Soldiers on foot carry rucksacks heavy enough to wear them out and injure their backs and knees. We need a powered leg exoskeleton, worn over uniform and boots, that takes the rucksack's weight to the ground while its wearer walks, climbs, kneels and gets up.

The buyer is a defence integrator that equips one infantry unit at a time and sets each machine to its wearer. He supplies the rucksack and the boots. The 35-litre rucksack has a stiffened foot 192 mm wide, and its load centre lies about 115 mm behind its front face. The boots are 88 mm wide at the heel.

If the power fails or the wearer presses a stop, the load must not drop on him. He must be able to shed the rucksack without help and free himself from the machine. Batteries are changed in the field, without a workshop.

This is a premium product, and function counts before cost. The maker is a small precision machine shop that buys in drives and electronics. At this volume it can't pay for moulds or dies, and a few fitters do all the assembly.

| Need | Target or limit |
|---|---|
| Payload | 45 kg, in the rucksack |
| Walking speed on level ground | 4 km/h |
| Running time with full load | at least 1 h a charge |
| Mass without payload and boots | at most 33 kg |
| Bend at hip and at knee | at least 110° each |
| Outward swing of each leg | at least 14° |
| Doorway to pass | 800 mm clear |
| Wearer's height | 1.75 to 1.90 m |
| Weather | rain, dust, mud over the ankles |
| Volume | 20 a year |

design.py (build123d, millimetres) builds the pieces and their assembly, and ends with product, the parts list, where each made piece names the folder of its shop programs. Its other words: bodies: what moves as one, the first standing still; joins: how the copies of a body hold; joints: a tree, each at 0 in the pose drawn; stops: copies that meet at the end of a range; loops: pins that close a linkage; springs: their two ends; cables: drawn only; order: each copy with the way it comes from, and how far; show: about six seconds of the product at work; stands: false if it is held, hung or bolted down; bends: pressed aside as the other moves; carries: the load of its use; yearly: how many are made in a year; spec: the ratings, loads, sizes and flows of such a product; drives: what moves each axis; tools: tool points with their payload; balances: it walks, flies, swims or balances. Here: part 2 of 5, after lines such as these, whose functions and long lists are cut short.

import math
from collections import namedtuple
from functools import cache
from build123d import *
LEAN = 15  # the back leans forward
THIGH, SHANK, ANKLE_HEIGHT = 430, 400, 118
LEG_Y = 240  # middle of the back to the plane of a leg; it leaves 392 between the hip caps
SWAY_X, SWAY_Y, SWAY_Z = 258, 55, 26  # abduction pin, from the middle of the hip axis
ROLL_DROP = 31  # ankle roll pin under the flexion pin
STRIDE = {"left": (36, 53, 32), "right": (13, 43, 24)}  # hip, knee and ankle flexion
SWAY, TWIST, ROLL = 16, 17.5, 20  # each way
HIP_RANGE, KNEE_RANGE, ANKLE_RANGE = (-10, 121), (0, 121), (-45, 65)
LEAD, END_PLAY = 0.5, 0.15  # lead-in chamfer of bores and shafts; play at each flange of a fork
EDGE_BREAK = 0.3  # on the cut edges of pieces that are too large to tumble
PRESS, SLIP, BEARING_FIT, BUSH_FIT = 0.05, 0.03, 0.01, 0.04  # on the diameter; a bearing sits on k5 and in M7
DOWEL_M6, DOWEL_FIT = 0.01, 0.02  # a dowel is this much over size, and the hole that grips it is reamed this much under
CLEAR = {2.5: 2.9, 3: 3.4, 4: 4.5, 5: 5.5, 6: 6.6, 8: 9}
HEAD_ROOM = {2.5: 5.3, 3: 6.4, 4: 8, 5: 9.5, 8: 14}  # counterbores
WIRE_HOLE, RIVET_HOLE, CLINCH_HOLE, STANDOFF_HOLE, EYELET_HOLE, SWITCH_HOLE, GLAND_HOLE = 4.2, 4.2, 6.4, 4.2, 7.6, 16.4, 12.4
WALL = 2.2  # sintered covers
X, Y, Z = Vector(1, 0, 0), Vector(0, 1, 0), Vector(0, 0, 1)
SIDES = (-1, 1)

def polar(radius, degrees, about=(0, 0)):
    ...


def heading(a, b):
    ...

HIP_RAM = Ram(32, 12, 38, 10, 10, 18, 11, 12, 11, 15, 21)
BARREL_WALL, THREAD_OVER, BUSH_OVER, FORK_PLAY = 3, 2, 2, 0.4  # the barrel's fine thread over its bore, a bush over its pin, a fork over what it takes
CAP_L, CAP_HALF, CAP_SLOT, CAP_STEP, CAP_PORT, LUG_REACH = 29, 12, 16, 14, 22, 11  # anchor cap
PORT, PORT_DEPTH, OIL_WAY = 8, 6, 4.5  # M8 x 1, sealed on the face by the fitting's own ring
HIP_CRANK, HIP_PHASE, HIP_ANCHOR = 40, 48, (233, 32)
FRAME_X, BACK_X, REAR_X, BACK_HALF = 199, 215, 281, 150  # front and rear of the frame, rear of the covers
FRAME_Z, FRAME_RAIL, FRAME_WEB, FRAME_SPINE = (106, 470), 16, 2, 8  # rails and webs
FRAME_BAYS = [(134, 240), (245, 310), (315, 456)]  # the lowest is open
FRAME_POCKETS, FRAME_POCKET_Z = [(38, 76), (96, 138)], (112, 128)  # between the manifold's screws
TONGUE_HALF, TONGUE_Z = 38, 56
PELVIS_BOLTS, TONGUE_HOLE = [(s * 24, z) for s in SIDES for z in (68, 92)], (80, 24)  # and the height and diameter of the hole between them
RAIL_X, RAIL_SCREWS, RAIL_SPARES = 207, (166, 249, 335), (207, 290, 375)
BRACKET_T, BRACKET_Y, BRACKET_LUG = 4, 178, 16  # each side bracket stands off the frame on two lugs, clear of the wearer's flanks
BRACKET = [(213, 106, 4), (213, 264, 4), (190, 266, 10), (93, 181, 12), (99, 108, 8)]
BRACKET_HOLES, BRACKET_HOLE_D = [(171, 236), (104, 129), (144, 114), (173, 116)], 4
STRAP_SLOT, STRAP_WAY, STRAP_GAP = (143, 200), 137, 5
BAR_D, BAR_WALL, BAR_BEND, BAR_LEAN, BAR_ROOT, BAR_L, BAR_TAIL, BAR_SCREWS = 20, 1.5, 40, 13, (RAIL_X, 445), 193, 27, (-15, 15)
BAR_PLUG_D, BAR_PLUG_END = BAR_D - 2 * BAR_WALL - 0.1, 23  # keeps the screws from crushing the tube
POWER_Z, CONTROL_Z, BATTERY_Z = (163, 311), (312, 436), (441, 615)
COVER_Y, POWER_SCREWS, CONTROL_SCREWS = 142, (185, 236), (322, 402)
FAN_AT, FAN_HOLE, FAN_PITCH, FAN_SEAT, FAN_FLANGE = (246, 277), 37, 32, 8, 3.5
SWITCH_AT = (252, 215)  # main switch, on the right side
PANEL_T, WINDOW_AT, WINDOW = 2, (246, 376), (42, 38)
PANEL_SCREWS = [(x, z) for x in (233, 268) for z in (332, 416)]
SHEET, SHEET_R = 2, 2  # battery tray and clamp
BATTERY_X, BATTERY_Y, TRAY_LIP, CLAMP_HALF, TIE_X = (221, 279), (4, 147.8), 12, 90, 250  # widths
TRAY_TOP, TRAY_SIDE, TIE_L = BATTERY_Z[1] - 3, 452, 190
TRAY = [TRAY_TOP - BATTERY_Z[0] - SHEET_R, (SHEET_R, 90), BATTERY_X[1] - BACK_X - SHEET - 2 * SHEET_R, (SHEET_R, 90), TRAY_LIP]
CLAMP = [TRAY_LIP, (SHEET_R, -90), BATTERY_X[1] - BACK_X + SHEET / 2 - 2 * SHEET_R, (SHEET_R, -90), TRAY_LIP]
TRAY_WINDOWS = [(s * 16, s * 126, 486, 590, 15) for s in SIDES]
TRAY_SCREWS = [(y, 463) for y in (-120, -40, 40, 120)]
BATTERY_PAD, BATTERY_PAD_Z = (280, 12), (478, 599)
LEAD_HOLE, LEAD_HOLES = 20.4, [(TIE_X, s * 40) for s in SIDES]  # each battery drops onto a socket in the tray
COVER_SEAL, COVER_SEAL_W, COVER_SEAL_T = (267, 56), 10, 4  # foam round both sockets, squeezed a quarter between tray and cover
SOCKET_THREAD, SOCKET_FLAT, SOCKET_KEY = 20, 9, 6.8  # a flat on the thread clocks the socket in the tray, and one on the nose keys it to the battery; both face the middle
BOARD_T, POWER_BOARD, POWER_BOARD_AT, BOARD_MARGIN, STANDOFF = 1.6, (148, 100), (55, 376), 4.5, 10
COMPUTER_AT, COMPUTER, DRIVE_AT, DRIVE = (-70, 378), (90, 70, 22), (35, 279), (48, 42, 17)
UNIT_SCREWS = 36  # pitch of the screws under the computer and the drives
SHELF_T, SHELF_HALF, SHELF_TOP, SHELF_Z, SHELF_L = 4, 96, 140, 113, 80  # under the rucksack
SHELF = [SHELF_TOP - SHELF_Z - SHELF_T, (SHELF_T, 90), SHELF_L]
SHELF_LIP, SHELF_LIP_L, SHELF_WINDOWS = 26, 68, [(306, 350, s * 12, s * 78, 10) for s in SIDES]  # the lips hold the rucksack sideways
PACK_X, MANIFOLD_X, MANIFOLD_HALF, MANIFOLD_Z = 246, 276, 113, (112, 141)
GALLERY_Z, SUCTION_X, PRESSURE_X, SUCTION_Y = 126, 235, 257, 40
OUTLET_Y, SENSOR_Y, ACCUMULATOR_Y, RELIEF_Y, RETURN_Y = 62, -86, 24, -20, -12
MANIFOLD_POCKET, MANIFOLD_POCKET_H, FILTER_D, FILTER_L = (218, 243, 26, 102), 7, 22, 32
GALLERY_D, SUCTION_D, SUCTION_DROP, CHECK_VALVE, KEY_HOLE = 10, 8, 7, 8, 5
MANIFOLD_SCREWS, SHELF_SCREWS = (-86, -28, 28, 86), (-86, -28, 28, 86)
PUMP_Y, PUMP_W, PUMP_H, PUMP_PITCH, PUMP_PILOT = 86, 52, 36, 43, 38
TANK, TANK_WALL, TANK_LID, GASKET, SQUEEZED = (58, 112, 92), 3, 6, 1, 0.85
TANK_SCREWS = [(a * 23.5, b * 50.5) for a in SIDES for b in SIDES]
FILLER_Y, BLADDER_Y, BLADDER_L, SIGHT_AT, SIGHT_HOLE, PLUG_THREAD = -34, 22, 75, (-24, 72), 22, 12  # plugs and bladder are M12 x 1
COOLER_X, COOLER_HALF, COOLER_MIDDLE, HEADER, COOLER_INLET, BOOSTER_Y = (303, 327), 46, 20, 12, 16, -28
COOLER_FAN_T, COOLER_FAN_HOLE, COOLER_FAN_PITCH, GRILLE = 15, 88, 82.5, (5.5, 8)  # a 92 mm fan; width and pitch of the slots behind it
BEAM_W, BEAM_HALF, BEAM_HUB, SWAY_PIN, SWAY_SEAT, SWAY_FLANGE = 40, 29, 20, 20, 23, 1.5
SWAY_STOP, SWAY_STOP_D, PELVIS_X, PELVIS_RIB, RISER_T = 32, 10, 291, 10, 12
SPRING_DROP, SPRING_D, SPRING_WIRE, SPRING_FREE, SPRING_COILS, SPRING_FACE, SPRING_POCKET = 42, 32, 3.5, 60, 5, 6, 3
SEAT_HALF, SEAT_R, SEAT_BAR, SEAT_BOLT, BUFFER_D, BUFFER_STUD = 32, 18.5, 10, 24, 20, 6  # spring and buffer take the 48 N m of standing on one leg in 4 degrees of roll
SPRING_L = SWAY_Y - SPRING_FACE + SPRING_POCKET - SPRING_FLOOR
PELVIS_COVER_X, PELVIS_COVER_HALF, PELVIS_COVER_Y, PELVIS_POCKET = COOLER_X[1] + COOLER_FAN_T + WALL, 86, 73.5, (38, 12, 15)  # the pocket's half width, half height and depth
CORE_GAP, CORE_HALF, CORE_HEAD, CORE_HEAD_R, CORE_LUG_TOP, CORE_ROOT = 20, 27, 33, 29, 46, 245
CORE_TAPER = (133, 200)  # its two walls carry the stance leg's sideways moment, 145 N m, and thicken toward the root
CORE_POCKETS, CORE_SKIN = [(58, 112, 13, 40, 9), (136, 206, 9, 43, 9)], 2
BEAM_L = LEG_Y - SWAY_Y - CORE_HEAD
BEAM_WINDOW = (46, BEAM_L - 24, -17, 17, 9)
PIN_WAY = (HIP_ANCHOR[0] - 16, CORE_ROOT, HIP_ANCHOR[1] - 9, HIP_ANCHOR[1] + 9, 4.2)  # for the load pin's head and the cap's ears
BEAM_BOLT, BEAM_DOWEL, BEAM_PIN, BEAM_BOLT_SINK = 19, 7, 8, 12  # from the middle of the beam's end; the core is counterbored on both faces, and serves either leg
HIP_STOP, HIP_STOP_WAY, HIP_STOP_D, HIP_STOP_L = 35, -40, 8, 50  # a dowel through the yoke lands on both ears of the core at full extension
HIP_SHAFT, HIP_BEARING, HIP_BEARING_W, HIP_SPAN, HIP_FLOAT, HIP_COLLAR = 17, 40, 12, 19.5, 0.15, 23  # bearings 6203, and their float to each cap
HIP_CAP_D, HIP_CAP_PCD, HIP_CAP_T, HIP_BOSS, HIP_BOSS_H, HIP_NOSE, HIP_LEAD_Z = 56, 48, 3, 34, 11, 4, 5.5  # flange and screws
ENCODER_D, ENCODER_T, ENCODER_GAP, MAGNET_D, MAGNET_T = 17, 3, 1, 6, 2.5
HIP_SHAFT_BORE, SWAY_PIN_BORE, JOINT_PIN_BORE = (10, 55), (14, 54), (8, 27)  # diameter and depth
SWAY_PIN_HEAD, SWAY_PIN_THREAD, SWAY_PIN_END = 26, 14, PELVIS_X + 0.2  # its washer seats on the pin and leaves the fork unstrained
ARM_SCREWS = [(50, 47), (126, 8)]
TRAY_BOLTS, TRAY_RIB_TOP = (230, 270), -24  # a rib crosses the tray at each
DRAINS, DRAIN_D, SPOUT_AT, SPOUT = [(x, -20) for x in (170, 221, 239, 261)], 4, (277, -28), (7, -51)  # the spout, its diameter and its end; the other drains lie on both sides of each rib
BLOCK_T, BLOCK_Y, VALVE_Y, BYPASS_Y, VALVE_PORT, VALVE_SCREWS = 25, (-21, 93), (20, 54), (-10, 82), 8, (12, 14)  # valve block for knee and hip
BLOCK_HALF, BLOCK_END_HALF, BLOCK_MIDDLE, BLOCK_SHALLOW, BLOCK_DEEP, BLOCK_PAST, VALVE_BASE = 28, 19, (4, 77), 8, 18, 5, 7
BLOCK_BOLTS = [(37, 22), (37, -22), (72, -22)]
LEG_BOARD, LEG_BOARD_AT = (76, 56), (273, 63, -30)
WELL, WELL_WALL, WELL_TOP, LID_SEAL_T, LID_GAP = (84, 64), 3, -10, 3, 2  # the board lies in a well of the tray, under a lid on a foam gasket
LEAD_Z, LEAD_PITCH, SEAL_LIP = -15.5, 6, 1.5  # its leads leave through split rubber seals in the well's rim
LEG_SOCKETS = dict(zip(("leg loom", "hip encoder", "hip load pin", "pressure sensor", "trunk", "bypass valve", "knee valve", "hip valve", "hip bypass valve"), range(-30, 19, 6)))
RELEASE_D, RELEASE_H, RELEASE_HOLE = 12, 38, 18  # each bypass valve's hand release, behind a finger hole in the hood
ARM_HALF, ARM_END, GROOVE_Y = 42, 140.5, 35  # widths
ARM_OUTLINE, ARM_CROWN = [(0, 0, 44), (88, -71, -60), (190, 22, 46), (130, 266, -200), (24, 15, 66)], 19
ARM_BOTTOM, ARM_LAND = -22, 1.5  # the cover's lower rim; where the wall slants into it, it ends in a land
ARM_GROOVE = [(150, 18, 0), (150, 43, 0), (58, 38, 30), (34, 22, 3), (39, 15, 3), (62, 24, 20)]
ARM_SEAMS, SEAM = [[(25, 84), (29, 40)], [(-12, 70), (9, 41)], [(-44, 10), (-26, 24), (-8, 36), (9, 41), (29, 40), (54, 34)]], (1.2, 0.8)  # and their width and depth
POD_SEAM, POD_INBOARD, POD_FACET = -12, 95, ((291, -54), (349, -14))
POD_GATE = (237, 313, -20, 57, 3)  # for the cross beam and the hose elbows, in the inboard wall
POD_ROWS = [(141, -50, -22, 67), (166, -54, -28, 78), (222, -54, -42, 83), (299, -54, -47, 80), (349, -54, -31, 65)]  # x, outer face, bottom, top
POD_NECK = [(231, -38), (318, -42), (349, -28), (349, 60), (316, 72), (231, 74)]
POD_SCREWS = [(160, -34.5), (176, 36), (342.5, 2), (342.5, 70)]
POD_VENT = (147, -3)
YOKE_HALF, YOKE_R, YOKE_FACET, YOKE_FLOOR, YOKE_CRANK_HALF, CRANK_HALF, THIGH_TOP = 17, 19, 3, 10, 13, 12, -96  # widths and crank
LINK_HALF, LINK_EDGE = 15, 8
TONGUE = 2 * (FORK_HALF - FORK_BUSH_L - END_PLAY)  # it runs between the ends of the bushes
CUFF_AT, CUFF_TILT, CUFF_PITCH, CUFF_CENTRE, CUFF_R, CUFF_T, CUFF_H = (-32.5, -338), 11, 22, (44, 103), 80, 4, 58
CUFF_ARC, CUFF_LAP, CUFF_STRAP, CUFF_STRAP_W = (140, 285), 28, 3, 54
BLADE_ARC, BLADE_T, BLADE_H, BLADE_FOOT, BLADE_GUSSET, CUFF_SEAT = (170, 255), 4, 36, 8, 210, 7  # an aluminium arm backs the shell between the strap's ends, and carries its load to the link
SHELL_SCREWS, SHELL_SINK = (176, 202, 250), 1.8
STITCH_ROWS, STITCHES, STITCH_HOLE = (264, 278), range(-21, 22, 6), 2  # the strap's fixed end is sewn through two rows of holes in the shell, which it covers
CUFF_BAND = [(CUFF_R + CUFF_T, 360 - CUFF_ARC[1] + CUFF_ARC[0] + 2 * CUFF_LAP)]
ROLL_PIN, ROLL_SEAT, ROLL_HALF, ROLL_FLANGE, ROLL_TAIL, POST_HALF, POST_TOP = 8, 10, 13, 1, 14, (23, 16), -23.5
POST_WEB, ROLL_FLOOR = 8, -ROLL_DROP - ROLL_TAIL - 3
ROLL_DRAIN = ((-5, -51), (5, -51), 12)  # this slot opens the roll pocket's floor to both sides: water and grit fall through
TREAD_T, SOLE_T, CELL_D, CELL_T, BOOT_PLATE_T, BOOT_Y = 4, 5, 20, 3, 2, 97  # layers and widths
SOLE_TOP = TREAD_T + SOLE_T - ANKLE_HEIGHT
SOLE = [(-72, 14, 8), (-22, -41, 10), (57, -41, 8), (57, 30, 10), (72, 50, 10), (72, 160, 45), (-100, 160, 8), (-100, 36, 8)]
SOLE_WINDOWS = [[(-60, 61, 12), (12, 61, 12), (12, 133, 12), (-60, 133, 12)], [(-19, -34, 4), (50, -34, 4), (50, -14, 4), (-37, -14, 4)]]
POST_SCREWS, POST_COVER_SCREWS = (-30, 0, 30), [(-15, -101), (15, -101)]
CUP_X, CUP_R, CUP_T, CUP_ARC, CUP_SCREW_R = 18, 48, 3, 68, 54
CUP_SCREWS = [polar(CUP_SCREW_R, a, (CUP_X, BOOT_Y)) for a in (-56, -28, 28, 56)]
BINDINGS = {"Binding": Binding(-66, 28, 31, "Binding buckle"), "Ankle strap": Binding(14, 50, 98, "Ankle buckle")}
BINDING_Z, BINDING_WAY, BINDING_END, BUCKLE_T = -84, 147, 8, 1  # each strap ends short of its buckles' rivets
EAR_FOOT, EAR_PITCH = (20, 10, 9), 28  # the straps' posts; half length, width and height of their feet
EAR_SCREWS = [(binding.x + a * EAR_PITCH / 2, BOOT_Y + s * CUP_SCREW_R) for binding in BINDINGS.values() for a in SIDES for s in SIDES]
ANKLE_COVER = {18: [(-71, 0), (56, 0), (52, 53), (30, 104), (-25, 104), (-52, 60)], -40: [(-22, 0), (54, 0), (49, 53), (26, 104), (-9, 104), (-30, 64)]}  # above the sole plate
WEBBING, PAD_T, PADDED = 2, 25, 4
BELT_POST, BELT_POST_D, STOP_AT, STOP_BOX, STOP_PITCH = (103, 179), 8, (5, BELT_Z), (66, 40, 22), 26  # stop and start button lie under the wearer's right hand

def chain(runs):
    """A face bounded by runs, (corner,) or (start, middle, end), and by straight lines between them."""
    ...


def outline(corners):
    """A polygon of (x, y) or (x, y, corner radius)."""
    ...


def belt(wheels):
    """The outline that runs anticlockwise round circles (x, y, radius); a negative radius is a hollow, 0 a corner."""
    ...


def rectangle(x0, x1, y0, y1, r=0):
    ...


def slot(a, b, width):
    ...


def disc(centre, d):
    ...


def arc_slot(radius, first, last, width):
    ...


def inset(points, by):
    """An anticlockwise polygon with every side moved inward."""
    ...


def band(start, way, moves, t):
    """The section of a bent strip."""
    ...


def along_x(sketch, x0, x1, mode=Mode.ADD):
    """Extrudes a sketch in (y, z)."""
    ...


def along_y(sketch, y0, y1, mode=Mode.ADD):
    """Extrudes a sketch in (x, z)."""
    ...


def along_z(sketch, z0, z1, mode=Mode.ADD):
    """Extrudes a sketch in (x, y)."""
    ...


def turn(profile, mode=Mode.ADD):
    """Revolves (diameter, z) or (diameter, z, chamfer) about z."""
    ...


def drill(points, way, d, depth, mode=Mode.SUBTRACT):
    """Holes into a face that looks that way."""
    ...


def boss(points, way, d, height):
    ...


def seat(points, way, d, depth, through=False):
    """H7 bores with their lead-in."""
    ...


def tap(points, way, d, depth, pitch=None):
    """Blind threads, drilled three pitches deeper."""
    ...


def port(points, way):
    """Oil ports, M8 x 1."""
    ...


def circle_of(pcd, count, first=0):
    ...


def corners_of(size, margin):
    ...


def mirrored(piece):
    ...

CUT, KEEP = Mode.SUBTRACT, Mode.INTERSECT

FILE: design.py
def make_boot_bracket():
    half, neck = POST_HALF[0], -54
    swing = TONGUE / 2 * math.cos(math.radians(ROLL)) + ROLL_TAIL * math.sin(math.radians(ROLL)) + 0.1
    with BuildPart() as part:
        along_y(outline([(-38, SOLE_TOP), (38, SOLE_TOP), (38, SOLE_TOP + 16, 10), (half, neck - 8, 20), (half, POST_TOP, 2), (-half, POST_TOP, 2), (-half, neck - 8, 20), (-38, SOLE_TOP + 16, 10)]), -POST_HALF[1], POST_HALF[1])
        for s in SIDES:
            along_y(rectangle(-50, 50, -130, neck), s * POST_WEB, s * 20, CUT)
        along_y(outline([(-20, SOLE_TOP + 19, 6), (20, SOLE_TOP + 19, 6), (11, neck - 8, 6), (-11, neck - 8, 6)]), -10, 10, CUT)
        along_z(rectangle(-ROLL_HALF - ROLL_FLANGE - END_PLAY, ROLL_HALF + ROLL_FLANGE + END_PLAY, -swing, swing, 3.2), ROLL_FLOOR, 0, CUT)
        along_y(slot(*ROLL_DRAIN), -POST_HALF[1], POST_HALF[1], CUT)
        seat([(half, 0, -ROLL_DROP)], X, ROLL_PIN - DOWEL_FIT, 2 * half, through=True)
        tap([(x, 0, SOLE_TOP) for x in POST_SCREWS], -Z, 5, 12.5)
        drill([(x, POST_WEB, z) for x, z in POST_COVER_SCREWS], Y, CLEAR[3], 2 * POST_WEB)
    return part.part


@cache
def make_left_ankle_cover():
    (inner, wide), (outer, narrow) = ANKLE_COVER.items()
    lift = lambda points: [(x, z + SOLE_TOP) for x, z in points]
    room = [[(x, z - 2 * WALL * (k < 2)) for k, (x, z) in enumerate(inset(points, WALL + 0.5))] for points in (wide, narrow)]
    with BuildPart() as part:
        loft([Plane.XZ.offset(-y) * outline(lift(points)) for y, points in ANKLE_COVER.items()], ruled=True)
        loft([Plane.XZ.offset(-y) * outline(lift(points)) for y, points in zip((inner + 0.1, outer + WALL), room)], ruled=True, mode=CUT)
        along_y(rectangle(-60, 60, POST_TOP - 5, 20), outer + WALL, 30, CUT)
        points = [(x, -POST_WEB, z) for x, z in POST_COVER_SCREWS]
        drill(points, Y, 8, -POST_WEB - outer - 1, Mode.ADD)
        drill(points, Y, 2.3, 11)
    return part.part


def make_right_ankle_cover():
    return mirrored(make_left_ankle_cover())


def flat(sketch, t, holes=(), windows=()):
    """A plate t thick about the XZ plane, with holes (centres, diameter) and windows."""
    along_y(sketch, -t / 2, t / 2)
    for centres, d in holes:
        drill([(x, t / 2, z) for x, z in centres], Y, d, t)
    for window in windows:
        along_y(window, -t, t, CUT)


def make_sole_plate():
    with BuildPart() as part:
        flat(outline(SOLE), SOLE_T, [([(x, 0) for x in POST_SCREWS], CLEAR[5]), (CUP_SCREWS + EAR_SCREWS, CLEAR[4])], [outline(window) for window in SOLE_WINDOWS])
    return part.part


def toe_place(leg):
    """The forefoot lies on the floor, and turns up about the plate's front edge."""
    (hip, knee, ankle), edge = STRIDE[leg], Pos(SOLE[-1][0], 0, -ANKLE_HEIGHT)
    return edge * Rot(0, LEAN - hip + knee - ankle, 0) * edge.inverse()


def make_tread():
    with BuildPart() as part:
        flat(outline(SOLE), TREAD_T, [([(x, 0) for x in POST_SCREWS], 11), (CUP_SCREWS + EAR_SCREWS, 9)])
    return part.part


def make_boot_plate():
    with BuildPart() as part:
        flat(outline([(-96, -42, 8), (60, -42, 41), (60, 42, 41), (-96, 42, 8)]), BOOT_PLATE_T, windows=[rectangle(-54, 6, -28, 28, 12)])
    return part.part


def make_heel_cup():
    with BuildPart() as part:
        along_z(band(polar(CUP_R + CUP_T / 2, -CUP_ARC, (CUP_X, 0)), 90 - CUP_ARC, [(CUP_R, 2 * CUP_ARC)], CUP_T), SOLE_TOP, -40)
        along_y(outline([(CUP_X, SOLE_TOP), (80, SOLE_TOP), (80, -52), (46, -58, 20), (CUP_X, -90)]), -60, 60, KEEP)
        points = [(x, y - BOOT_Y, SOLE_TOP) for x, y in CUP_SCREWS]
        boss(points, Z, 11, 10)
        drill(points, -Z, 5, 8)
    return part.part


def make_binding_post():
    """It stands on the sole plate with the boot at -x."""
    (half, wide, high), rivet = EAR_FOOT, BINDING_Z - SOLE_TOP
    with BuildPart() as part:
        along_x(belt([(-half, 0, 0), (half, 0, 0), (half, high, 0), (0, rivet, 11), (-half, high, 0)]), 0, CUP_T)
        along_x(rectangle(-half, half, 0, high), 0, wide)
        drill([(CUP_T, 0, rivet)], X, RIVET_HOLE, CUP_T)
        drill([(CUP_SCREW_R - CUP_R, s * EAR_PITCH / 2, 0) for s in SIDES], -Z, 4, high)
    return part.part


def strap(moves, width, t):
    """A strip that starts at the origin along x and turns toward z."""
    along_y(band((0, 0), 0, moves, t), -width / 2, width / 2)


def binding_moves(name):
    return [BINDINGS[name].straight, (CUP_R + CUP_T + BUCKLE_T, 180), BINDINGS[name].straight]


def binding_place(name):
    """Its first end, from the middle of the boot."""
    return Pos(BINDINGS[name].x, -CUP_R - CUP_T - BUCKLE_T - WEBBING / 2, BINDING_Z) * Rot(0, -BINDING_WAY, 0) * Rot(-90, 0, 0) * Pos(BINDING_END, 0, 0)


def binding(name):
    with BuildPart() as part:
        strap(binding_moves(name), BINDINGS[name].width, WEBBING)
    return part.part


def make_binding():
    return binding("Binding")


def make_ankle_strap():
    return binding("Ankle strap")


def blade_screws():
    """On the link's face, from the middle of the cuff."""
    return [Vector(-CUFF_CENTRE[0], s * CUFF_PITCH / 2, LINK_HALF - CUFF_CENTRE[1]) for s in SIDES]


def shell_screws(radius):
    """(point, the way to the middle of the cuff)."""
    return [(Vector(c, 0, s) * radius, Vector(-c, 0, -s)) for c, s in (polar(1, a) for a in SHELL_SCREWS)]


def make_cuff_arm():
    (x, _, z), (first, last), inner = blade_screws()[0], BLADE_ARC, CUFF_R + CUFF_T
    arc = lambda r, a, b: [polar(r, k) for k in (a, (a + b) / 2, b)]
    with BuildPart() as part:
        along_y(chain([arc(inner + BLADE_T, first, BLADE_GUSSET), [(x - BLADE_FOOT, z)], [(x + BLADE_FOOT, z)], [polar(inner + BLADE_T, last)], arc(inner, last, first)]), -BLADE_H / 2, BLADE_H / 2)
        drill(blade_screws(), -Z, CLEAR[5], 40)
        drill([p + Z * CUFF_SEAT for p in blade_screws()], -Z, HEAD_ROOM[5], 40)
        for at, way in shell_screws(inner - 1):
            drill([at], way, 3, 12)
    return part.part


def make_thigh_cuff():
    with BuildPart() as part:
        along_y(band(polar(CUFF_R + CUFF_T / 2, CUFF_ARC[0]), CUFF_ARC[0] + 90, [(CUFF_R, CUFF_ARC[1] - CUFF_ARC[0])], CUFF_T), -CUFF_H / 2, CUFF_H / 2)
        for at, way in shell_screws(CUFF_R - 1):
            drill([at], way, CLEAR[3], CUFF_T + 2)
            drill([at], way, HEAD_ROOM[3], SHELL_SINK + 1)
        for way in (X.rotate(Axis.Y, -a) for a in STITCH_ROWS):
            drill([way * (CUFF_R + CUFF_T + 1) + Y * y for y in STITCHES], way, STITCH_HOLE, CUFF_T + 2)
    return part.part


def make_cuff_strap():
    with BuildPart() as part:
        strap(CUFF_BAND, CUFF_STRAP_W, CUFF_STRAP)
    return part.part


# ---- Hip arm

def make_hip_core():
    bottom, top, rear = SWAY_Z - BEAM_HALF, SWAY_Z + BEAM_HALF, SWAY_X + BEAM_W / 2
    lug, half, corner, landing = HIP_ANCHOR[0] - LUG_REACH, HIP_RAM.lug / 2, 6.2, HIP_STOP_WAY - HIP_RANGE[0]
    notch, flank = polar(-0.2, landing + 90, polar(HIP_STOP, landing)), [*zip(CORE_TAPER, (CORE_HALF, CORE_HEAD)), (rear, CORE_HEAD)]
    bolts = lambda y: [(SWAY_X, y, SWAY_Z + s * BEAM_BOLT) for s in SIDES]
    with BuildPart() as part:
        along_y(belt([(0, 0, CORE_HEAD_R), (*notch, -HIP_STOP_D / 2 - 0.2), (38, -16, 3), (62, bottom - 20, -20), (rear, bottom, 0), (rear, top, 0), (48, top - 14, 14)]), -CORE_HALF, CORE_HALF)
        along_y(disc((0, 0), 2 * CORE_HEAD_R), -CORE_HEAD, CORE_HEAD)
        along_z(outline([(x, -y) for x, y in flank] + flank[::-1]), bottom, top)
        bays = [(CORE_ROOT, -CORE_GAP, corner), (CORE_ROOT, -half, corner), (lug, -half), (lug, half), (CORE_ROOT, half, corner), (CORE_ROOT, CORE_GAP, corner)]
        along_z(outline([(-50, -CORE_GAP), *bays, (-50, CORE_GAP)]), -40, top, CUT)
        along_z(rectangle(0, CORE_ROOT, -CORE_GAP, CORE_GAP, corner), CORE_LUG_TOP, top, CUT)
        seat([(0, CORE_HEAD, 0)], Y, HIP_BEARING - BEARING_FIT, 2 * CORE_HEAD, through=True)
        seat([(HIP_ANCHOR[0], half, HIP_ANCHOR[1])], Y, HIP_RAM.pin + BUSH_OVER, HIP_RAM.lug, through=True)
        for s in SIDES:
            tap([(x, s * CORE_HEAD, z) for x, z in circle_of(HIP_CAP_PCD, 4, 45)], Y * s, 3, 6.5)
            drill([(x, s * CORE_HALF, z) for x, z in ARM_SCREWS], Y * s, 3, CORE_HALF - CORE_GAP)
            along_y(rectangle(*PIN_WAY), s * half, s * CORE_HEAD, CUT)
            for pocket in CORE_POCKETS:
                along_y(rectangle(*pocket), s * (CORE_GAP + CORE_SKIN), s * CORE_HEAD, CUT)
            drill(bolts(s * CORE_HEAD), Y * s, HEAD_ROOM[8], BEAM_BOLT_SINK)
        drill(bolts(CORE_HEAD), Y, CLEAR[8], 2 * CORE_HEAD)
        seat([(SWAY_X + s * BEAM_DOWEL, CORE_HEAD, SWAY_Z) for s in SIDES], Y, BEAM_PIN - DOWEL_FIT, 2 * CORE_HEAD, through=True)
        tap([(x, 0, bottom) for x in TRAY_BOLTS], -Z, 4, 9)
    return part.part


def turned_bearing_cap():
    spigot, floor = HIP_SPAN + HIP_BEARING_W + HIP_FLOAT - CORE_HEAD, HIP_NOSE + ENCODER_GAP + ENCODER_T
    with BuildPart() as part:
        turn([(0, floor), (ENCODER_D, floor), (ENCODER_D, 0), (HIP_BEARING - 6, 0), (HIP_BEARING - 6, spigot), (HIP_BEARING - 0.05, spigot, 0.4), (HIP_BEARING - 0.05, 0),
              (HIP_CAP_D, 0), (HIP_CAP_D, HIP_CAP_T, 0.3), (HIP_BOSS, HIP_CAP_T), (HIP_BOSS, HIP_BOSS_H, 1.5), (0, HIP_BOSS_H)])
    return part.part


def make_bearing_cap():
    with BuildPart() as part:
        add(turned_bearing_cap())
        drill([(x, y, HIP_CAP_T) for x, y in circle_of(HIP_CAP_PCD, 4, 45)], Z, CLEAR[3], HIP_CAP_T)
        drill([(HIP_BOSS / 2, 0, HIP_LEAD_Z)], X, WIRE_HOLE, 10)
    return part.part


def make_cross_beam():
    """x runs outward from the abduction pin, y fore and aft."""
    half, tail = BEAM_W / 2, -SPRING_DROP - SPRING_D / 2 - 3
    with BuildPart() as part:
        along_y(belt([(0, 0, BEAM_HUB), (-SPRING_FACE - 6.5, -25, -6.5), (-SPRING_FACE, tail, 0), (4, tail, 0), (34, -BEAM_HALF - 24, -24), (BEAM_L, -BEAM_HALF, 0), (BEAM_L, BEAM_HALF, 0), (44, BEAM_HALF - 30, 30)]), -half, half)
        along_y(rectangle(*BEAM_WINDOW), -half, half, CUT)
        along_y(arc_slot(SWAY_STOP, -SWAY, SWAY, SWAY_STOP_D + 0.3), -half, half, CUT)
        seat([(0, half, 0)], Y, SWAY_SEAT, BEAM_W, through=True)
        drill([(-SPRING_FACE, 0, -SPRING_DROP)], -X, SPRING_D + 1, SPRING_POCKET)
        tap([(BEAM_L, 0, s * BEAM_BOLT) for s in SIDES], X, 8, 20)
        seat([(BEAM_L, s * BEAM_DOWEL, 0) for s in SIDES], X, BEAM_PIN + DOWEL_FIT, 15)
        for s in SIDES:
            tap([(LEG_Y - SWAY_Y - y, s * half, z) for y, z in BLOCK_BOLTS], Y * s, 4, 9)
    return part.part


def make_abduction_pin():
    length = SWAY_PIN_END - BACK_X
    with BuildPart() as part:
        turn([(0, -3), (SWAY_PIN_HEAD, -3, LEAD), (SWAY_PIN_HEAD, 0), (SWAY_PIN - SLIP, 0), (SWAY_PIN - SLIP, length, 1), (0, length)])
        tap([(0, 0, length)], Z, 8, SWAY_PIN_THREAD)
        drill([(0, 0, -3)], -Z, *SWAY_PIN_BORE)
    return part.part


def valve_screws():
    return [(y + a * VALVE_SCREWS[0], b * VALVE_SCREWS[1]) for y in VALVE_Y for a in SIDES for b in SIDES] + [(y, b * VALVE_SCREWS[1]) for y in BYPASS_Y for b in SIDES]


def service_ports():
    """Knee extend, knee flex, hip extend, hip flex."""
    return [y + s * VALVE_PORT for y in VALVE_Y for s in SIDES]


@cache
def make_left_valve_block():
    (outer, inner), shallow, deep = BLOCK_Y, BLOCK_T - BLOCK_SHALLOW, BLOCK_T - BLOCK_DEEP
    knee, *_, hip = service_ports()
    edge = [(outer, BLOCK_END_HALF, 2), (BLOCK_MIDDLE[0], BLOCK_END_HALF, 6.2), (BLOCK_MIDDLE[0], BLOCK_HALF, 2), (BLOCK_MIDDLE[1], BLOCK_HALF, 2), (BLOCK_MIDDLE[1], BLOCK_END_HALF, 6.2), (inner, BLOCK_END_HALF, 2)]
    with BuildPart() as part:
        along_x(outline([(y, -z, r) for y, z, r in edge] + edge[::-1]), 0, BLOCK_T)
        supply = [(shallow, inner, s * VALVE_PORT) for s in SIDES]  # tank below, pressure above
        drill(supply, Y, 5, inner - outer)
        port(supply, Y)
        drill([(BLOCK_T, y, s * VALVE_PORT) for y in VALVE_Y for s in SIDES] + [(BLOCK_T, y, -VALVE_PORT) for y in BYPASS_Y], X, OIL_WAY, BLOCK_SHALLOW)
        drill([(BLOCK_T, y, 0) for y in (*service_ports(), *BYPASS_Y)], X, OIL_WAY, BLOCK_DEEP)
        drill([(deep, y, BLOCK_HALF) for y in service_ports()], Z, 5, BLOCK_HALF + BLOCK_PAST)
        port([(deep, y, BLOCK_HALF) for y in service_ports()], Z)
        drill([(deep, knee, -BLOCK_HALF)], -Z, 5, BLOCK_HALF)
        port([(deep, knee, -BLOCK_HALF)], -Z)
        drill([(deep, outer, 0)], -Y, 5, knee - outer + BLOCK_PAST)  # each bypass valve lies on the side that carries the load
        drill([(deep, inner, 0)], Y, 5, inner - hip + BLOCK_PAST)
        tap([(BLOCK_T, y, z) for y, z in valve_screws()], X, 3, 6.5)
        drill([(BLOCK_T, y, z) for y, z in BLOCK_BOLTS], X, CLEAR[4], BLOCK_T)
    return part.part


def make_right_valve_block():
    return mirrored(make_left_valve_block())


def arm_skin(wall=0):
    """Half of the hip arm's cover, or of the room that a wall leaves in it."""
    with BuildPart() as part:
        along_y(belt([(x, z, r - wall) for x, z, r in ARM_OUTLINE]), wall, wall - ARM_HALF)
        fillet(part.faces().sort_by(Axis.Y)[0].edges(), ARM_CROWN - wall)
    return part.part


@cache
def make_arm_cover_a():
    """Outboard on the left arm, inboard on the right."""
    screws = [Vector(x, -CORE_HALF, z) for x, z in ARM_SCREWS]
    with BuildPart() as room:
        add(arm_skin(WALL))
        along_y(outline(inset([p[:2] for p in ARM_GROOVE], -WALL - 1)), WALL - GROOVE_Y, -50, CUT)
        drill(screws, Y, 11, 30)
    with BuildPart() as seams:
        for seam in ARM_SEAMS:
            for a, b in zip(seam, seam[1:]):
                along_y(slot(a, b, SEAM[0]), 0.5, -50)
        add(arm_skin(SEAM[1]), mode=CUT)
    with BuildPart() as part:
        add(arm_skin())
        add(room.part, mode=CUT)
        along_y(outline(ARM_GROOVE), -GROOVE_Y, -50, CUT)
        along_y(rectangle(ARM_END, 250, -60, 100), 5, -50, CUT)
        along_y(outline([(-60, 20), (-60, -60), (80, -60), (80, ARM_BOTTOM), (-6, ARM_BOTTOM)]), 5, -50, CUT)
        extrude(section(room.part, Plane.XY.offset(ARM_BOTTOM + ARM_LAND), mode=Mode.PRIVATE), ARM_LAND + 1, -Z, mode=CUT)
        along_y(rectangle(-60, -12, -30, 49), 5, -YOKE_HALF - 4, CUT)  # the yoke swings through here
        along_y(disc((0, 0), HIP_BOSS + 1), 0, -50, CUT)
        add(seams.part, mode=CUT)
        drill(screws, Y, CLEAR[3], 30)
        drill([p - Y * 3 for p in screws], Y, 6.5, 30)
    return part.part


def make_arm_cover_b():
    return mirrored(make_arm_cover_a())


@cache
def housing_skin(wall=0):
    """The rear housing of the left hip arm, or the room in it."""
    sections = []
    for k, (x, outer, bottom, top) in enumerate(POD_ROWS):
        points = [(outer + 12, -8), (-35, bottom), (28, bottom), (42, bottom + 16), (42, top - 20), (24, top), (-36, top), (outer, top - 34), (outer, 12)]
        sections.append(Plane.YZ.offset(x + wall * ((k == 0) - (k == len(POD_ROWS) - 1))) * outline(inset(points, 1.05 * wall)))
    way = heading(*POD_FACET)
    with BuildPart() as part:
        loft(sections, ruled=True)
        along_z(outline([polar(d, way + 90, polar(reach, way, POD_FACET[0])) for reach, d in ((-20, wall), (-20, -60), (100, -60), (100, wall))]), -60, 100, CUT)
        along_y(outline(inset(POD_NECK, wall)), 10, POD_INBOARD - wall)
    return part.part


def housing_half(side):
    """Hood (1) or tray (-1), with the bosses that join them."""
    with BuildPart() as room:
        add(housing_skin(WALL))
        drill([(x, y, POD_SEAM + 12 * (side > 0) + (side < 0)) for x, y in POD_SCREWS], Z, 9, 60)
    with BuildPart() as part:
        add(housing_skin())
        add(room.part, mode=CUT)
        along_z(rectangle(100, 400, -80, 120), POD_SEAM, POD_SEAM - 120 * side, CUT)
        along_x(rectangle(-30, 30, -9, 64, 6), 130, 150, CUT)
    return part.part


def well(by=0, at=(0, 0)):
    """The outline of the leg board's well, moved inward."""
    (long, wide), (x, y) = (side / 2 - by for side in WELL), at[:2]
    return rectangle(x - long, x + long, y - wide, y + wide)


def lead_seals():
    """For each group of leads: the place of its seal in the middle of the well's wall, with z outward and y up."""
    (x, y, _), (long, wide) = LEG_BOARD_AT, ((side - WELL_WALL) / 2 for side in WELL)
    walls = {"sensors": ((x - 15, y - wide), -Y), "valves": ((x + long, y), X), "trunk": ((x + LEG_SOCKETS["trunk"], y + wide), Y)}
    return {name: Location(Plane((*at, LEAD_Z), Z.cross(way), way)) for name, (at, way) in walls.items()}


def seal_body(name, lip=0):
    """The outline of a seal, or of its lips; the lid's gasket bears on its top."""
    half, top = LEAD_PITCH * (1 if name == "trunk" else 2.25) + lip, WELL_TOP - LEAD_Z
    return outline([(-half, -top - lip, 2), (half, -top - lip, 2), (half, top), (-half, top)])

@cache
def make_left_housing_hood():
    with BuildPart() as part:
        add(housing_half(1))
        along_x(rectangle(-47, -26, 16, 42, 3), 130, 150, CUT)  # hoses and loom leave for the knee
        along_x(rectangle(-35, 30, POD_SEAM - 1, 22), 130, 144, CUT)  # open below, so that the hood lifts off past them
        along_y(rectangle(*POD_GATE), POD_INBOARD - WALL - 1, POD_INBOARD + 1, CUT)
        along_z(well(-0.5, LEG_BOARD_AT), POD_SEAM, WELL_TOP + LID_GAP + WALL + 0.5, CUT)
        drill([(POD_ROWS[-1][0], y, SWAY_Z) for y in BYPASS_Y], X, RELEASE_HOLE, 12)
        drill([(POD_VENT[0], POD_ROWS[1][1], POD_VENT[1])], -Y, DRAIN_D, 14)
        drill([(x, y, POD_SEAM) for x, y in POD_SCREWS], -Z, 2.3, 10.5)
    return part.part


def leg_board_screws():
    return [(LEG_BOARD_AT[0] + x, LEG_BOARD_AT[1] + y, LEG_BOARD_AT[2]) for x, y in board_holes(LEG_BOARD)]


@cache
def make_left_housing_tray():
    posts, seam = [Vector(x, 0, SWAY_Z - BEAM_HALF) for x in TRAY_BOLTS], [Vector(x, y, POD_SEAM) for x, y in POD_SCREWS]
    with BuildPart() as inside:
        for x in TRAY_BOLTS:
            along_x(rectangle(-60, LEG_BOARD_AT[1] - WELL[1] / 2 + 1, -60, TRAY_RIB_TOP), x - WALL / 2, x + WALL / 2)
        drill(posts, Z, 13, 60, Mode.ADD)
        drill(leg_board_screws(), Z, 7, 30, Mode.ADD)
        drill([Vector(p) - Z * 2 for p in leg_board_screws()], Z, 9.4, 30, Mode.ADD)
        add(housing_skin(WALL / 2), mode=KEEP)
    with BuildPart() as rim:
        along_z(well(0, LEG_BOARD_AT), -60, WELL_TOP)
        along_z(well(WELL_WALL, LEG_BOARD_AT), -60, WELL_TOP, CUT)
        add(housing_skin(), mode=KEEP)
    with BuildPart() as part:
        add(housing_half(-1))
        add(inside.part)
        add(rim.part)
        for name, place in lead_seals().items():
            extrude(place * seal_body(name), WELL_WALL, both=True, mode=CUT)
        drill(posts, Z, CLEAR[4], 60)
        drill([p - Z * 5 for p in posts], Z, 8.5, 60)
        for points in (seam, [Vector(p) for p in leg_board_screws()]):
            drill(points, Z, 3.2, 60)
            drill([p - Z * 4 for p in points], Z, 6.4, 60)
        boss([(*SPOUT_AT, SPOUT[1])], Z, SPOUT[0], 6.5)
        drill([(*at, TRAY_RIB_TOP) for at in (*DRAINS, SPOUT_AT)], Z, DRAIN_D, 40)
    return part.part


def make_board_lid():
    """Its posts hold the board down; their screws come from below, so that its top has no hole."""
    under, posts = WELL_TOP + LID_GAP - LEG_BOARD_AT[2], [(x, y, BOARD_T) for x, y in board_holes(LEG_BOARD)]
    with BuildPart() as part:
        along_z(well(), under, under + WALL)
        boss(posts, Z, 7, under - BOARD_T)
        drill(posts, -Z, 2.3, 10)
    return part.part


def make_lid_gasket():
    with BuildPart() as part:
        flat(well(), LID_SEAL_T, windows=[well(WELL_WALL)])
    return part.part


def make_right_housing_hood():
    return mirrored(make_left_housing_hood())


def make_right_housing_tray():
    return mirrored(make_left_housing_tray())


def board_holes(size):
    """At its corners, and on the power board between them too."""
    return corners_of(size, BOARD_MARGIN) + [(0, s * (size[1] / 2 - BOARD_MARGIN)) for s in SIDES if size == POWER_BOARD]


def board(size):
    with BuildPart() as part:
        along_z(rectangle(-size[0] / 2, size[0] / 2, -size[1] / 2, size[1] / 2), 0, BOARD_T)
        drill([(x, y, BOARD_T) for x, y in board_holes(size)], Z, 3.2, BOARD_T)
    return part.part


def make_leg_board():
    return board(LEG_BOARD)


def make_power_board():
    return board(POWER_BOARD)


# ---- Back

def make_pelvis_block():
    ears = [(-SWAY_Y - SWAY_STOP, SWAY_Z, 11), (-SWAY_Y, SWAY_Z, BEAM_HUB), (SWAY_Y, SWAY_Z, BEAM_HUB), (SWAY_Y + SWAY_STOP, SWAY_Z, 11), (SWAY_Y, SWAY_Z, BEAM_HUB), (-SWAY_Y, SWAY_Z, BEAM_HUB)]
    top, half, gap = SWAY_Z + BEAM_HUB, TONGUE_HALF - 2, BEAM_W / 2 + SWAY_FLANGE + END_PLAY
    wide, high, deep = PELVIS_POCKET
    with BuildPart() as part:
        along_x(belt(ears), BACK_X, PELVIS_X)
        along_x(outline([(-SWAY_Y, SWAY_Z), (SWAY_Y, SWAY_Z), (SWAY_Y, top), (half, top, 10), (half, 103, 11), (-half, 103, 11), (-half, top, 10), (-SWAY_Y, top)]), BACK_X, BACK_X + RISER_T)
        for s in SIDES:
            along_z(rectangle(SWAY_X - gap, SWAY_X + gap, s * PELVIS_RIB, s * 120, 6.5), 0, top + 1, CUT)
        seat([(PELVIS_X, s * SWAY_Y, SWAY_Z) for s in SIDES], X, SWAY_PIN, PELVIS_X - BACK_X, through=True)
        seat([(PELVIS_X, s * (SWAY_Y + SWAY_STOP), SWAY_Z) for s in SIDES], X, SWAY_STOP_D - DOWEL_FIT, PELVIS_X - BACK_X, through=True)
        drill([(BACK_X, y, z) for y, z in PELVIS_BOLTS], -X, 8, RISER_T)
        drill([(PELVIS_X, s * PELVIS_COVER_Y, SWAY_Z) for s in SIDES], X, 4, PELVIS_X - SWAY_X - gap)
        along_x(rectangle(-wide, wide, SWAY_Z - high, SWAY_Z + high, 7), BACK_X, BACK_X + deep, CUT)
        drill([(BACK_X, 0, TONGUE_HOLE[0])], -X, TONGUE_HOLE[1], RISER_T)
        tap([(SWAY_X + s * SEAT_BOLT, 0, SWAY_Z - BEAM_HUB) for s in SIDES], -Z, 6, 12)
    return part.part


def make_spring_seat():
    """It hangs under the pelvis block, between the tails of the cross beams; the springs lie along y."""
    top = SPRING_DROP - BEAM_HUB
    with BuildPart() as part:
        along_y(belt([(0, 0, SEAT_R), (SEAT_R, top, 0), (-SEAT_R, top, 0)]), -PELVIS_RIB, PELVIS_RIB)
        along_y(rectangle(-SEAT_HALF, SEAT_HALF, top - SEAT_BAR, top), -PELVIS_RIB, PELVIS_RIB)
        for s in SIDES:
            drill([(0, s * PELVIS_RIB, 0)], Y * s, SPRING_D + 1, SPRING_POCKET)
        drill([(0, PELVIS_RIB, 0)], Y, 5, 2 * PELVIS_RIB)
        drill([(s * SEAT_BOLT, 0, top) for s in SIDES], Z, CLEAR[6], SEAT_BAR)
    return part.part


def cooler_screws():
    return [(y, COOLER_MIDDLE + z) for y, z in corners_of((COOLER_FAN_PITCH, COOLER_FAN_PITCH), 0)]


def make_pelvis_cover():
    shape = [(236, -44), (330, -44), (PELVIS_COVER_X, -30), (PELVIS_COVER_X, 80), (326, 104), (282, 104)]
    posts, (wide, pitch) = [Vector(PELVIS_X, s * PELVIS_COVER_Y, SWAY_Z) for s in SIDES], GRILLE
    with BuildPart() as part:
        along_y(outline(shape), -PELVIS_COVER_HALF, PELVIS_COVER_HALF)
        along_y(outline([(200, shape[0][1] + WALL), *inset(shape, WALL)[1:-1], (200, shape[-1][1] - WALL)]), -100, 100, CUT)
        boss(posts, X, 12, PELVIS_COVER_X - PELVIS_X - 1)
        drill(posts, -X, CLEAR[4], 60)
        drill([p + X * 4 for p in posts], -X, 8, 60)
        for z in range(-5 * pitch, 5 * pitch + 1, pitch):
            reach = math.sqrt(((COOLER_FAN_HOLE - wide) / 2) ** 2 - z ** 2)
            for s in SIDES:
                along_x(slot((s * wide, COOLER_MIDDLE + z), (s * reach, COOLER_MIDDLE + z), wide), PELVIS_COVER_X - WALL - 1, PELVIS_COVER_X, CUT)
        drill([(PELVIS_COVER_X, y, z) for y, z in cooler_screws()], X, CLEAR[4], WALL + 1)
    return part.part


def bar_screws():
    return [polar(along, 90 + BAR_LEAN, BAR_ROOT) for along in BAR_SCREWS]


def standoffs():
    return [(POWER_BOARD_AT[0] + y, POWER_BOARD_AT[1] + z) for y, z in board_holes(POWER_BOARD)]


def unit_screws():
    """Under the computer and the two servo drives."""
    return [(y + s * UNIT_SCREWS / 2, z) for y, z in (COMPUTER_AT, DRIVE_AT, (-DRIVE_AT[0], DRIVE_AT[1])) for s in SIDES]


def cover_screws(heights):
    return [(s * COVER_Y, z) for s in SIDES for z in heights]


def make_back_frame():
    (bottom, top), depth = FRAME_Z, BACK_X - FRAME_X
    lugs = [(y, z + s * BRACKET_LUG / 2, r) for z in RAIL_SCREWS[:2] for y, s, r in ((BACK_HALF, -1, 7), (BRACKET_Y, -1, 2), (BRACKET_Y, 1, 2), (BACK_HALF, 1, 7))]
    half = [(TONGUE_HALF, TONGUE_Z, 12), (TONGUE_HALF, bottom, 20), (BACK_HALF, bottom, 6), *lugs, (BACK_HALF, top, 6)]
    covers = [(FRAME_X, y, z) for y, z in cover_screws(POWER_SCREWS + CONTROL_SCREWS)]
    with BuildPart() as part:
        along_x(outline(half + [(-y, z, r) for y, z, r in half[::-1]]), FRAME_X, BACK_X)
        for s in SIDES:
            for k, bay in enumerate(FRAME_BAYS):
                along_x(rectangle(s * FRAME_SPINE / 2, s * (BACK_HALF - FRAME_RAIL), *bay, 7), FRAME_X, BACK_X - FRAME_WEB * (k > 0), CUT)
            for near, far in FRAME_POCKETS:
                along_x(rectangle(s * near, s * far, *FRAME_POCKET_Z, 7), FRAME_X, BACK_X - FRAME_WEB, CUT)
            tap([(x, s * BACK_HALF, z) for x, z in [(RAIL_X, z) for z in RAIL_SCREWS[2:] + RAIL_SPARES] + bar_screws()] + [(RAIL_X, s * BRACKET_Y, z) for z in RAIL_SCREWS[:2]], Y * s, 5, 11.5)
        drill([(FRAME_X, 0, TONGUE_HOLE[0])], -X, TONGUE_HOLE[1], depth)
        drill([(FRAME_X, y, z) for y, z in PELVIS_BOLTS], -X, CLEAR[8], depth)
        drill([(FRAME_X, y, GALLERY_Z) for y in MANIFOLD_SCREWS], -X, CLEAR[6], depth)
        drill(covers, -X, CLEAR[4], depth)
        drill(covers, -X, HEAD_ROOM[4], 6)
        drill([(BACK_X, y, z) for y, z in standoffs()], X, STANDOFF_HOLE, FRAME_WEB)
        drill([(BACK_X, y, z) for y, z in unit_screws()], X, CLEAR[4], FRAME_WEB)
        tap([(BACK_X, y, z) for y, z in TRAY_SCREWS], X, 5, 10)
    return part.part


def make_side_bracket():
    slots = [slot((148, 138), (148, 154), 36), slot((114, 123), (114, 166), 6), slot(*[polar(s * 18, STRAP_WAY - 90, STRAP_SLOT) for s in SIDES], STRAP_GAP)]
    with BuildPart() as part:
        flat(outline(BRACKET), BRACKET_T, [([BELT_POST, *[(RAIL_X, z) for z in (*RAIL_SCREWS[:2], RAIL_SPARES[0])]], CLEAR[5]), (BRACKET_HOLES, BRACKET_HOLE_D)], slots)
    return part.part


def make_shoulder_bar():
    """z runs up its legs."""
    half = BACK_HALF + BAR_D / 2
    with BuildPart() as part:
        with BuildLine() as path:
            FilletPolyline((0, -half, -BAR_TAIL), (0, -half, BAR_L), (0, half, BAR_L), (0, half, -BAR_TAIL), radius=BAR_BEND)
        with BuildSketch(Plane(origin=(0, -half, -BAR_TAIL))):
            Circle(BAR_D / 2)
            Circle(BAR_D / 2 - BAR_WALL, mode=CUT)
        sweep(path=path.wire())
        drill([(0, 2 * half, z) for z in BAR_SCREWS], Y, CLEAR[5], 4 * half)
    return part.part


def turned_bar_plug():
    with BuildPart() as part:
        turn([(0, -BAR_TAIL), (BAR_PLUG_D, -BAR_TAIL, LEAD), (BAR_PLUG_D, BAR_PLUG_END, 1), (0, BAR_PLUG_END)])
    return part.part


def make_bar_plug():
    with BuildPart() as part:
        add(turned_bar_plug())
        drill([(0, BAR_D / 2, z) for z in BAR_SCREWS], Y, CLEAR[5], BAR_D)
    return part.part


def back_shell(half, heights, screws, bevel):
    """An open box against the frame, with bosses for its inserts."""
    plan = [(BACK_X, -half), (REAR_X - bevel, -half), (REAR_X, bevel - half), (REAR_X, half - bevel), (REAR_X - bevel, half), (BACK_X, half)]
    points = [(BACK_X, y, z) for y, z in cover_screws(screws)]
    along_z(outline(plan), *heights)
    along_z(outline([(x - 9 * (k in (0, 5)), y) for k, (x, y) in enumerate(inset(plan, WALL))]), heights[0] + WALL, heights[1] - WALL, CUT)
    for _, y, z in points:
        along_x(rectangle(y - math.copysign(5.5, y), math.copysign(half - 1, y), z - 5.5, z + 5.5), BACK_X, BACK_X + 11)
    drill(points, -X, 5, 9)


def loom_notches(z):
    for s in SIDES:
        along_z(rectangle(BACK_X - 10, BACK_X + 46, s * 10, s * 134, 5), z - WALL - 1, z + WALL + 1, CUT)


def fan_screws():
    return [(FAN_AT[0] + s * FAN_PITCH / 2, FAN_AT[1] + s * FAN_PITCH / 2) for s in SIDES]


def make_power_cover():
    low = POWER_Z[0]
    with BuildPart() as part:
        back_shell(BACK_HALF, POWER_Z, POWER_SCREWS, 6)
        along_y(outline([(200, low - 9), (300, low - 9), (300, low + 22), (262, low + 10), (250, low + 3), (200, low + 3)]), -160, 160, CUT)
        loom_notches(POWER_Z[1])
        for s in SIDES:
            along_y(rectangle(FAN_AT[0] - 20, FAN_AT[0] + 20, FAN_AT[1] - 20, FAN_AT[1] + 20, 3), s * (BACK_HALF - FAN_SEAT), s * (BACK_HALF - 1))
            along_y(disc(FAN_AT, FAN_HOLE), s * (BACK_HALF - FAN_SEAT), s * BACK_HALF, CUT)
            for way in (45, 135):  # finger guard
                along_y(slot(*[polar(r * FAN_HOLE / 2, way, FAN_AT) for r in SIDES], 1.6), s * (BACK_HALF - 4), s * (BACK_HALF - 2))
            drill([(x, s * (BACK_HALF - FAN_SEAT), z) for x, z in fan_screws()], -Y * s, 2.3, FAN_SEAT - 1.2)
        drill([(SWITCH_AT[0], BACK_HALF, SWITCH_AT[1])], Y, SWITCH_HOLE, WALL)
        drill([(REAR_X, SIGHT_AT[0], MANIFOLD_Z[1] + SQUEEZED + SIGHT_AT[1])], X, SIGHT_HOLE, WALL)  # for the tank's sight glass
    return part.part


def make_control_cover():
    half, (x, z), (w, h) = BACK_HALF - PANEL_T, WINDOW_AT, WINDOW
    with BuildPart() as part:
        back_shell(half, CONTROL_Z, CONTROL_SCREWS, 2)
        loom_notches(CONTROL_Z[0])
        for at in LEAD_HOLES:  # open to the front, so that the cover comes off past the battery leads
            along_z(slot((FRAME_X, at[1]), at, LEAD_HOLE + 2), CONTROL_Z[1] - WALL, CONTROL_Z[1], CUT)
        for s in SIDES:
            points = [(x, s * half, z) for x, z in PANEL_SCREWS]
            drill(points, Y * s, 8, 10, Mode.ADD)
            drill(points, Y * s, 2.3, 9)
        along_y(rectangle(x - w / 2 - 5, x + w / 2 + 5, z - h / 2 - 5, z + h / 2 + 5, 3), -half, 4 - half)
        along_y(rectangle(x - w / 2 - 2.2, x + w / 2 + 2.2, z - h / 2 - 2.2, z + h / 2 + 2.2), -half, 2 - half, CUT)  # the display's flange
        along_y(rectangle(x - 17, x + 17, z - 15, z + 15), -half, 4 - half, CUT)
        drill([(x, half, z)], Y, GLAND_HOLE, WALL)  # for the stop button's lead
    return part.part


def make_side_panel():
    (x, z), (w, h) = WINDOW_AT, WINDOW
    with BuildPart() as part:
        flat(rectangle(BACK_X + 2, REAR_X - 1, *CONTROL_Z, 3), PANEL_T, [(PANEL_SCREWS, 3.2)], [rectangle(x - w / 2, x + w / 2, z - h / 2, z + h / 2, 4)])
    return part.part


def keyed(d, flat_at):
    """A circle with a flat toward +y."""
    edge = math.sqrt(d * d / 4 - flat_at * flat_at)
    return chain([[(-edge, flat_at), (0, -d / 2), (edge, flat_at)]])


def socket_places():
    """The right socket is turned half round."""
    return [Pos(*at, BATTERY_Z[0]) * Rot(0, 0, spin) for at, spin in zip(LEAD_HOLES, (0, 180))]


def make_battery_tray():
    web, half = BACK_X + SHEET / 2, BACK_HALF - SHEET - SHEET_R
    with BuildPart() as part:
        along_y(band((web, TRAY_TOP), -90, TRAY, SHEET), -half, half)
        for s in SIDES:
            along_z(band((web, s * half), s * 90, [(SHEET_R, -s * 90), TRAY_LIP], SHEET), TRAY_SIDE, TRAY_TOP)
        for window in TRAY_WINDOWS:
            along_x(rectangle(*window), BACK_X, BACK_X + SHEET, CUT)
        skins = [edge for face in part.faces() if face.area > 0.6 * SHEET * face.outer_wire().length for edge in face.edges()]
        chamfer([edge for edge in skins if skins.count(edge) == 1 and abs(edge.center().Z - TRAY_SIDE) > 0.01], EDGE_BREAK)  # the cut edges of outline and windows are brushed off on both faces
        drill([(BACK_X, y, z) for y, z in TRAY_SCREWS], -X, CLEAR[5], SHEET)
        for place in socket_places():
            extrude(place * keyed(LEAD_HOLE, SOCKET_FLAT + 0.2), -SHEET, mode=CUT)
        drill([(TIE_X, 0, BATTERY_Z[0])], Z, CLINCH_HOLE, SHEET)
    return part.part


def make_battery_pad():
    with BuildPart() as part:
        flat(rectangle(-BATTERY_PAD[0] / 2, BATTERY_PAD[0] / 2, -BATTERY_PAD[1] / 2, BATTERY_PAD[1] / 2, 2), BATTERY_X[0] - BACK_X - SHEET)
    return part.part


def make_cover_seal():
    (rear, half), w = COVER_SEAL, COVER_SEAL_W
    edge = [(rear + w, half + w, 8), (BACK_X, half + w, 0), (BACK_X, half, 0), (rear, half, 4)]
    with BuildPart() as part:
        flat(outline(edge + [(x, -y, r) for x, y, r in edge[::-1]]), COVER_SEAL_T)
    return part.part


def make_battery_clamp():
    with BuildPart() as part:
        along_y(band((BACK_X - SHEET, BATTERY_Z[1] - SHEET_R - TRAY_LIP), 90, CLAMP, SHEET), -CLAMP_HALF, CLAMP_HALF)
        drill([(TIE_X, 0, BATTERY_Z[1])], -Z, CLEAR[5], SHEET)
    return part.part


def make_pack_shelf():
    end = MANIFOLD_X + 2 * SHELF_T + SHELF_L
    with BuildPart() as part:
        along_y(band((MANIFOLD_X + SHELF_T / 2, SHELF_TOP), -90, SHELF, SHELF_T), -SHELF_HALF, SHELF_HALF)
        for s in SIDES:
            along_x(band((s * SHELF_HALF, SHELF_Z - SHELF_T / 2), 90 - 90 * s, [(SHELF_T, 90 * s), SHELF_LIP], SHELF_T), end - SHELF_LIP_L, end)
        for window in SHELF_WINDOWS:
            along_z(rectangle(*window), SHELF_Z - SHELF_T, SHELF_Z, CUT)
        drill([(MANIFOLD_X, y, GALLERY_Z) for y in SHELF_SCREWS], -X, CLEAR[5], SHELF_T)
    return part.part


def make_hip_spring():
    with BuildPart() as part:
        turn([(SPRING_D - 2 * SPRING_WIRE, 0), (SPRING_D, 0), (SPRING_D, SPRING_L), (SPRING_D - 2 * SPRING_WIRE, SPRING_L)])
    return part.part


# ---- Power pack

def pump_screws():
    return corners_of((PUMP_PITCH, PUMP_PITCH), 0)


def make_manifold():
    bottom, top = MANIFOLD_Z
    reach = top - GALLERY_Z
    with BuildPart() as part:
        along_z(rectangle(BACK_X, MANIFOLD_X, -MANIFOLD_HALF, MANIFOLD_HALF, 2), bottom, top)
        drill([(PRESSURE_X, MANIFOLD_HALF, GALLERY_Z)], Y, GALLERY_D, 2 * MANIFOLD_HALF)
        for s in SIDES:
            drill([(SUCTION_X, s * MANIFOLD_HALF, GALLERY_Z)], Y * s, SUCTION_D, MANIFOLD_HALF - SUCTION_Y + 5)
            drill([(SUCTION_X, s * y, top) for y in (SUCTION_Y, PUMP_Y)], Z, SUCTION_DROP, reach)
            seat([(PRESSURE_X, s * PUMP_Y, top)], Z, CHECK_VALVE, 8)
            drill([(PRESSURE_X, s * PUMP_Y, top)], Z, 5, reach)
            tap([(PACK_X + x, s * PUMP_Y + y, top) for x, y in pump_screws()], Z, 4, 9.5)
            along_z(rectangle(*MANIFOLD_POCKET[:2], *[s * y for y in MANIFOLD_POCKET[2:]], 6.5), bottom, bottom + MANIFOLD_POCKET_H, CUT)
        tap([(SUCTION_X, MANIFOLD_HALF, GALLERY_Z)], Y, PLUG_THREAD, 8, 1)  # the oil is filled and drained here
        outlets = [(PRESSURE_X, y, bottom) for y in (-OUTLET_Y, OUTLET_Y, SENSOR_Y, ACCUMULATOR_Y)]
        drill(outlets, -Z, 5, GALLERY_Z - bottom)
        port([*outlets, (SUCTION_X, RETURN_Y, bottom)], -Z)
        drill([(SUCTION_X, RETURN_Y, top)], Z, 5, top - bottom)
        drill([(PRESSURE_X, RELIEF_Y, top)], Z, 5, reach)
        port([(SUCTION_X, RETURN_Y, top), (PRESSURE_X, RELIEF_Y, top)], Z)
        tap([(PACK_X + x, y, top) for x, y in TANK_SCREWS], Z, 5, 12)
        tap([(BACK_X, y, GALLERY_Z) for y in MANIFOLD_SCREWS], -X, 6, 10.5)
        tap([(MANIFOLD_X, y, GALLERY_Z) for y in SHELF_SCREWS], X, 5, 8.5)
    return part.part


def tank_outside():
    return rectangle(-TANK[0] / 2, TANK[0] / 2, -TANK[1] / 2, TANK[1] / 2, 5.5)


def tank_inside():
    x, y, cut = TANK[0] / 2 - TANK_WALL, TANK[1] / 2 - TANK_WALL, 13
    return outline([(a * u, a * v, 8.5) for a in (1, -1) for u, v in ((x, cut - y), (x, y - cut), (x - cut, y), (cut - x, y))])


def make_tank():
    with BuildPart() as part:
        along_z(tank_outside(), 0, TANK[2])
        along_z(tank_inside(), 0, TANK[2], CUT)
        drill([(x, y, TANK[2]) for x, y in TANK_SCREWS], Z, CLEAR[5], TANK[2])
        drill([(TANK[0] / 2, *SIGHT_AT)], X, PLUG_THREAD, TANK_WALL)
    return part.part


def make_tank_gasket():
    with BuildPart() as part:
        flat(tank_outside(), GASKET, [(TANK_SCREWS, CLEAR[5])], [tank_inside()])
    return part.part


def make_tank_lid():
    with BuildPart() as part:
        along_z(tank_outside(), 0, TANK_LID)
        drill([(x, y, TANK_LID) for x, y in TANK_SCREWS], Z, CLEAR[5], TANK_LID)
        drill([(0, y, TANK_LID) for y in (FILLER_Y, BLADDER_Y)], Z, PLUG_THREAD, TANK_LID)
    return part.part
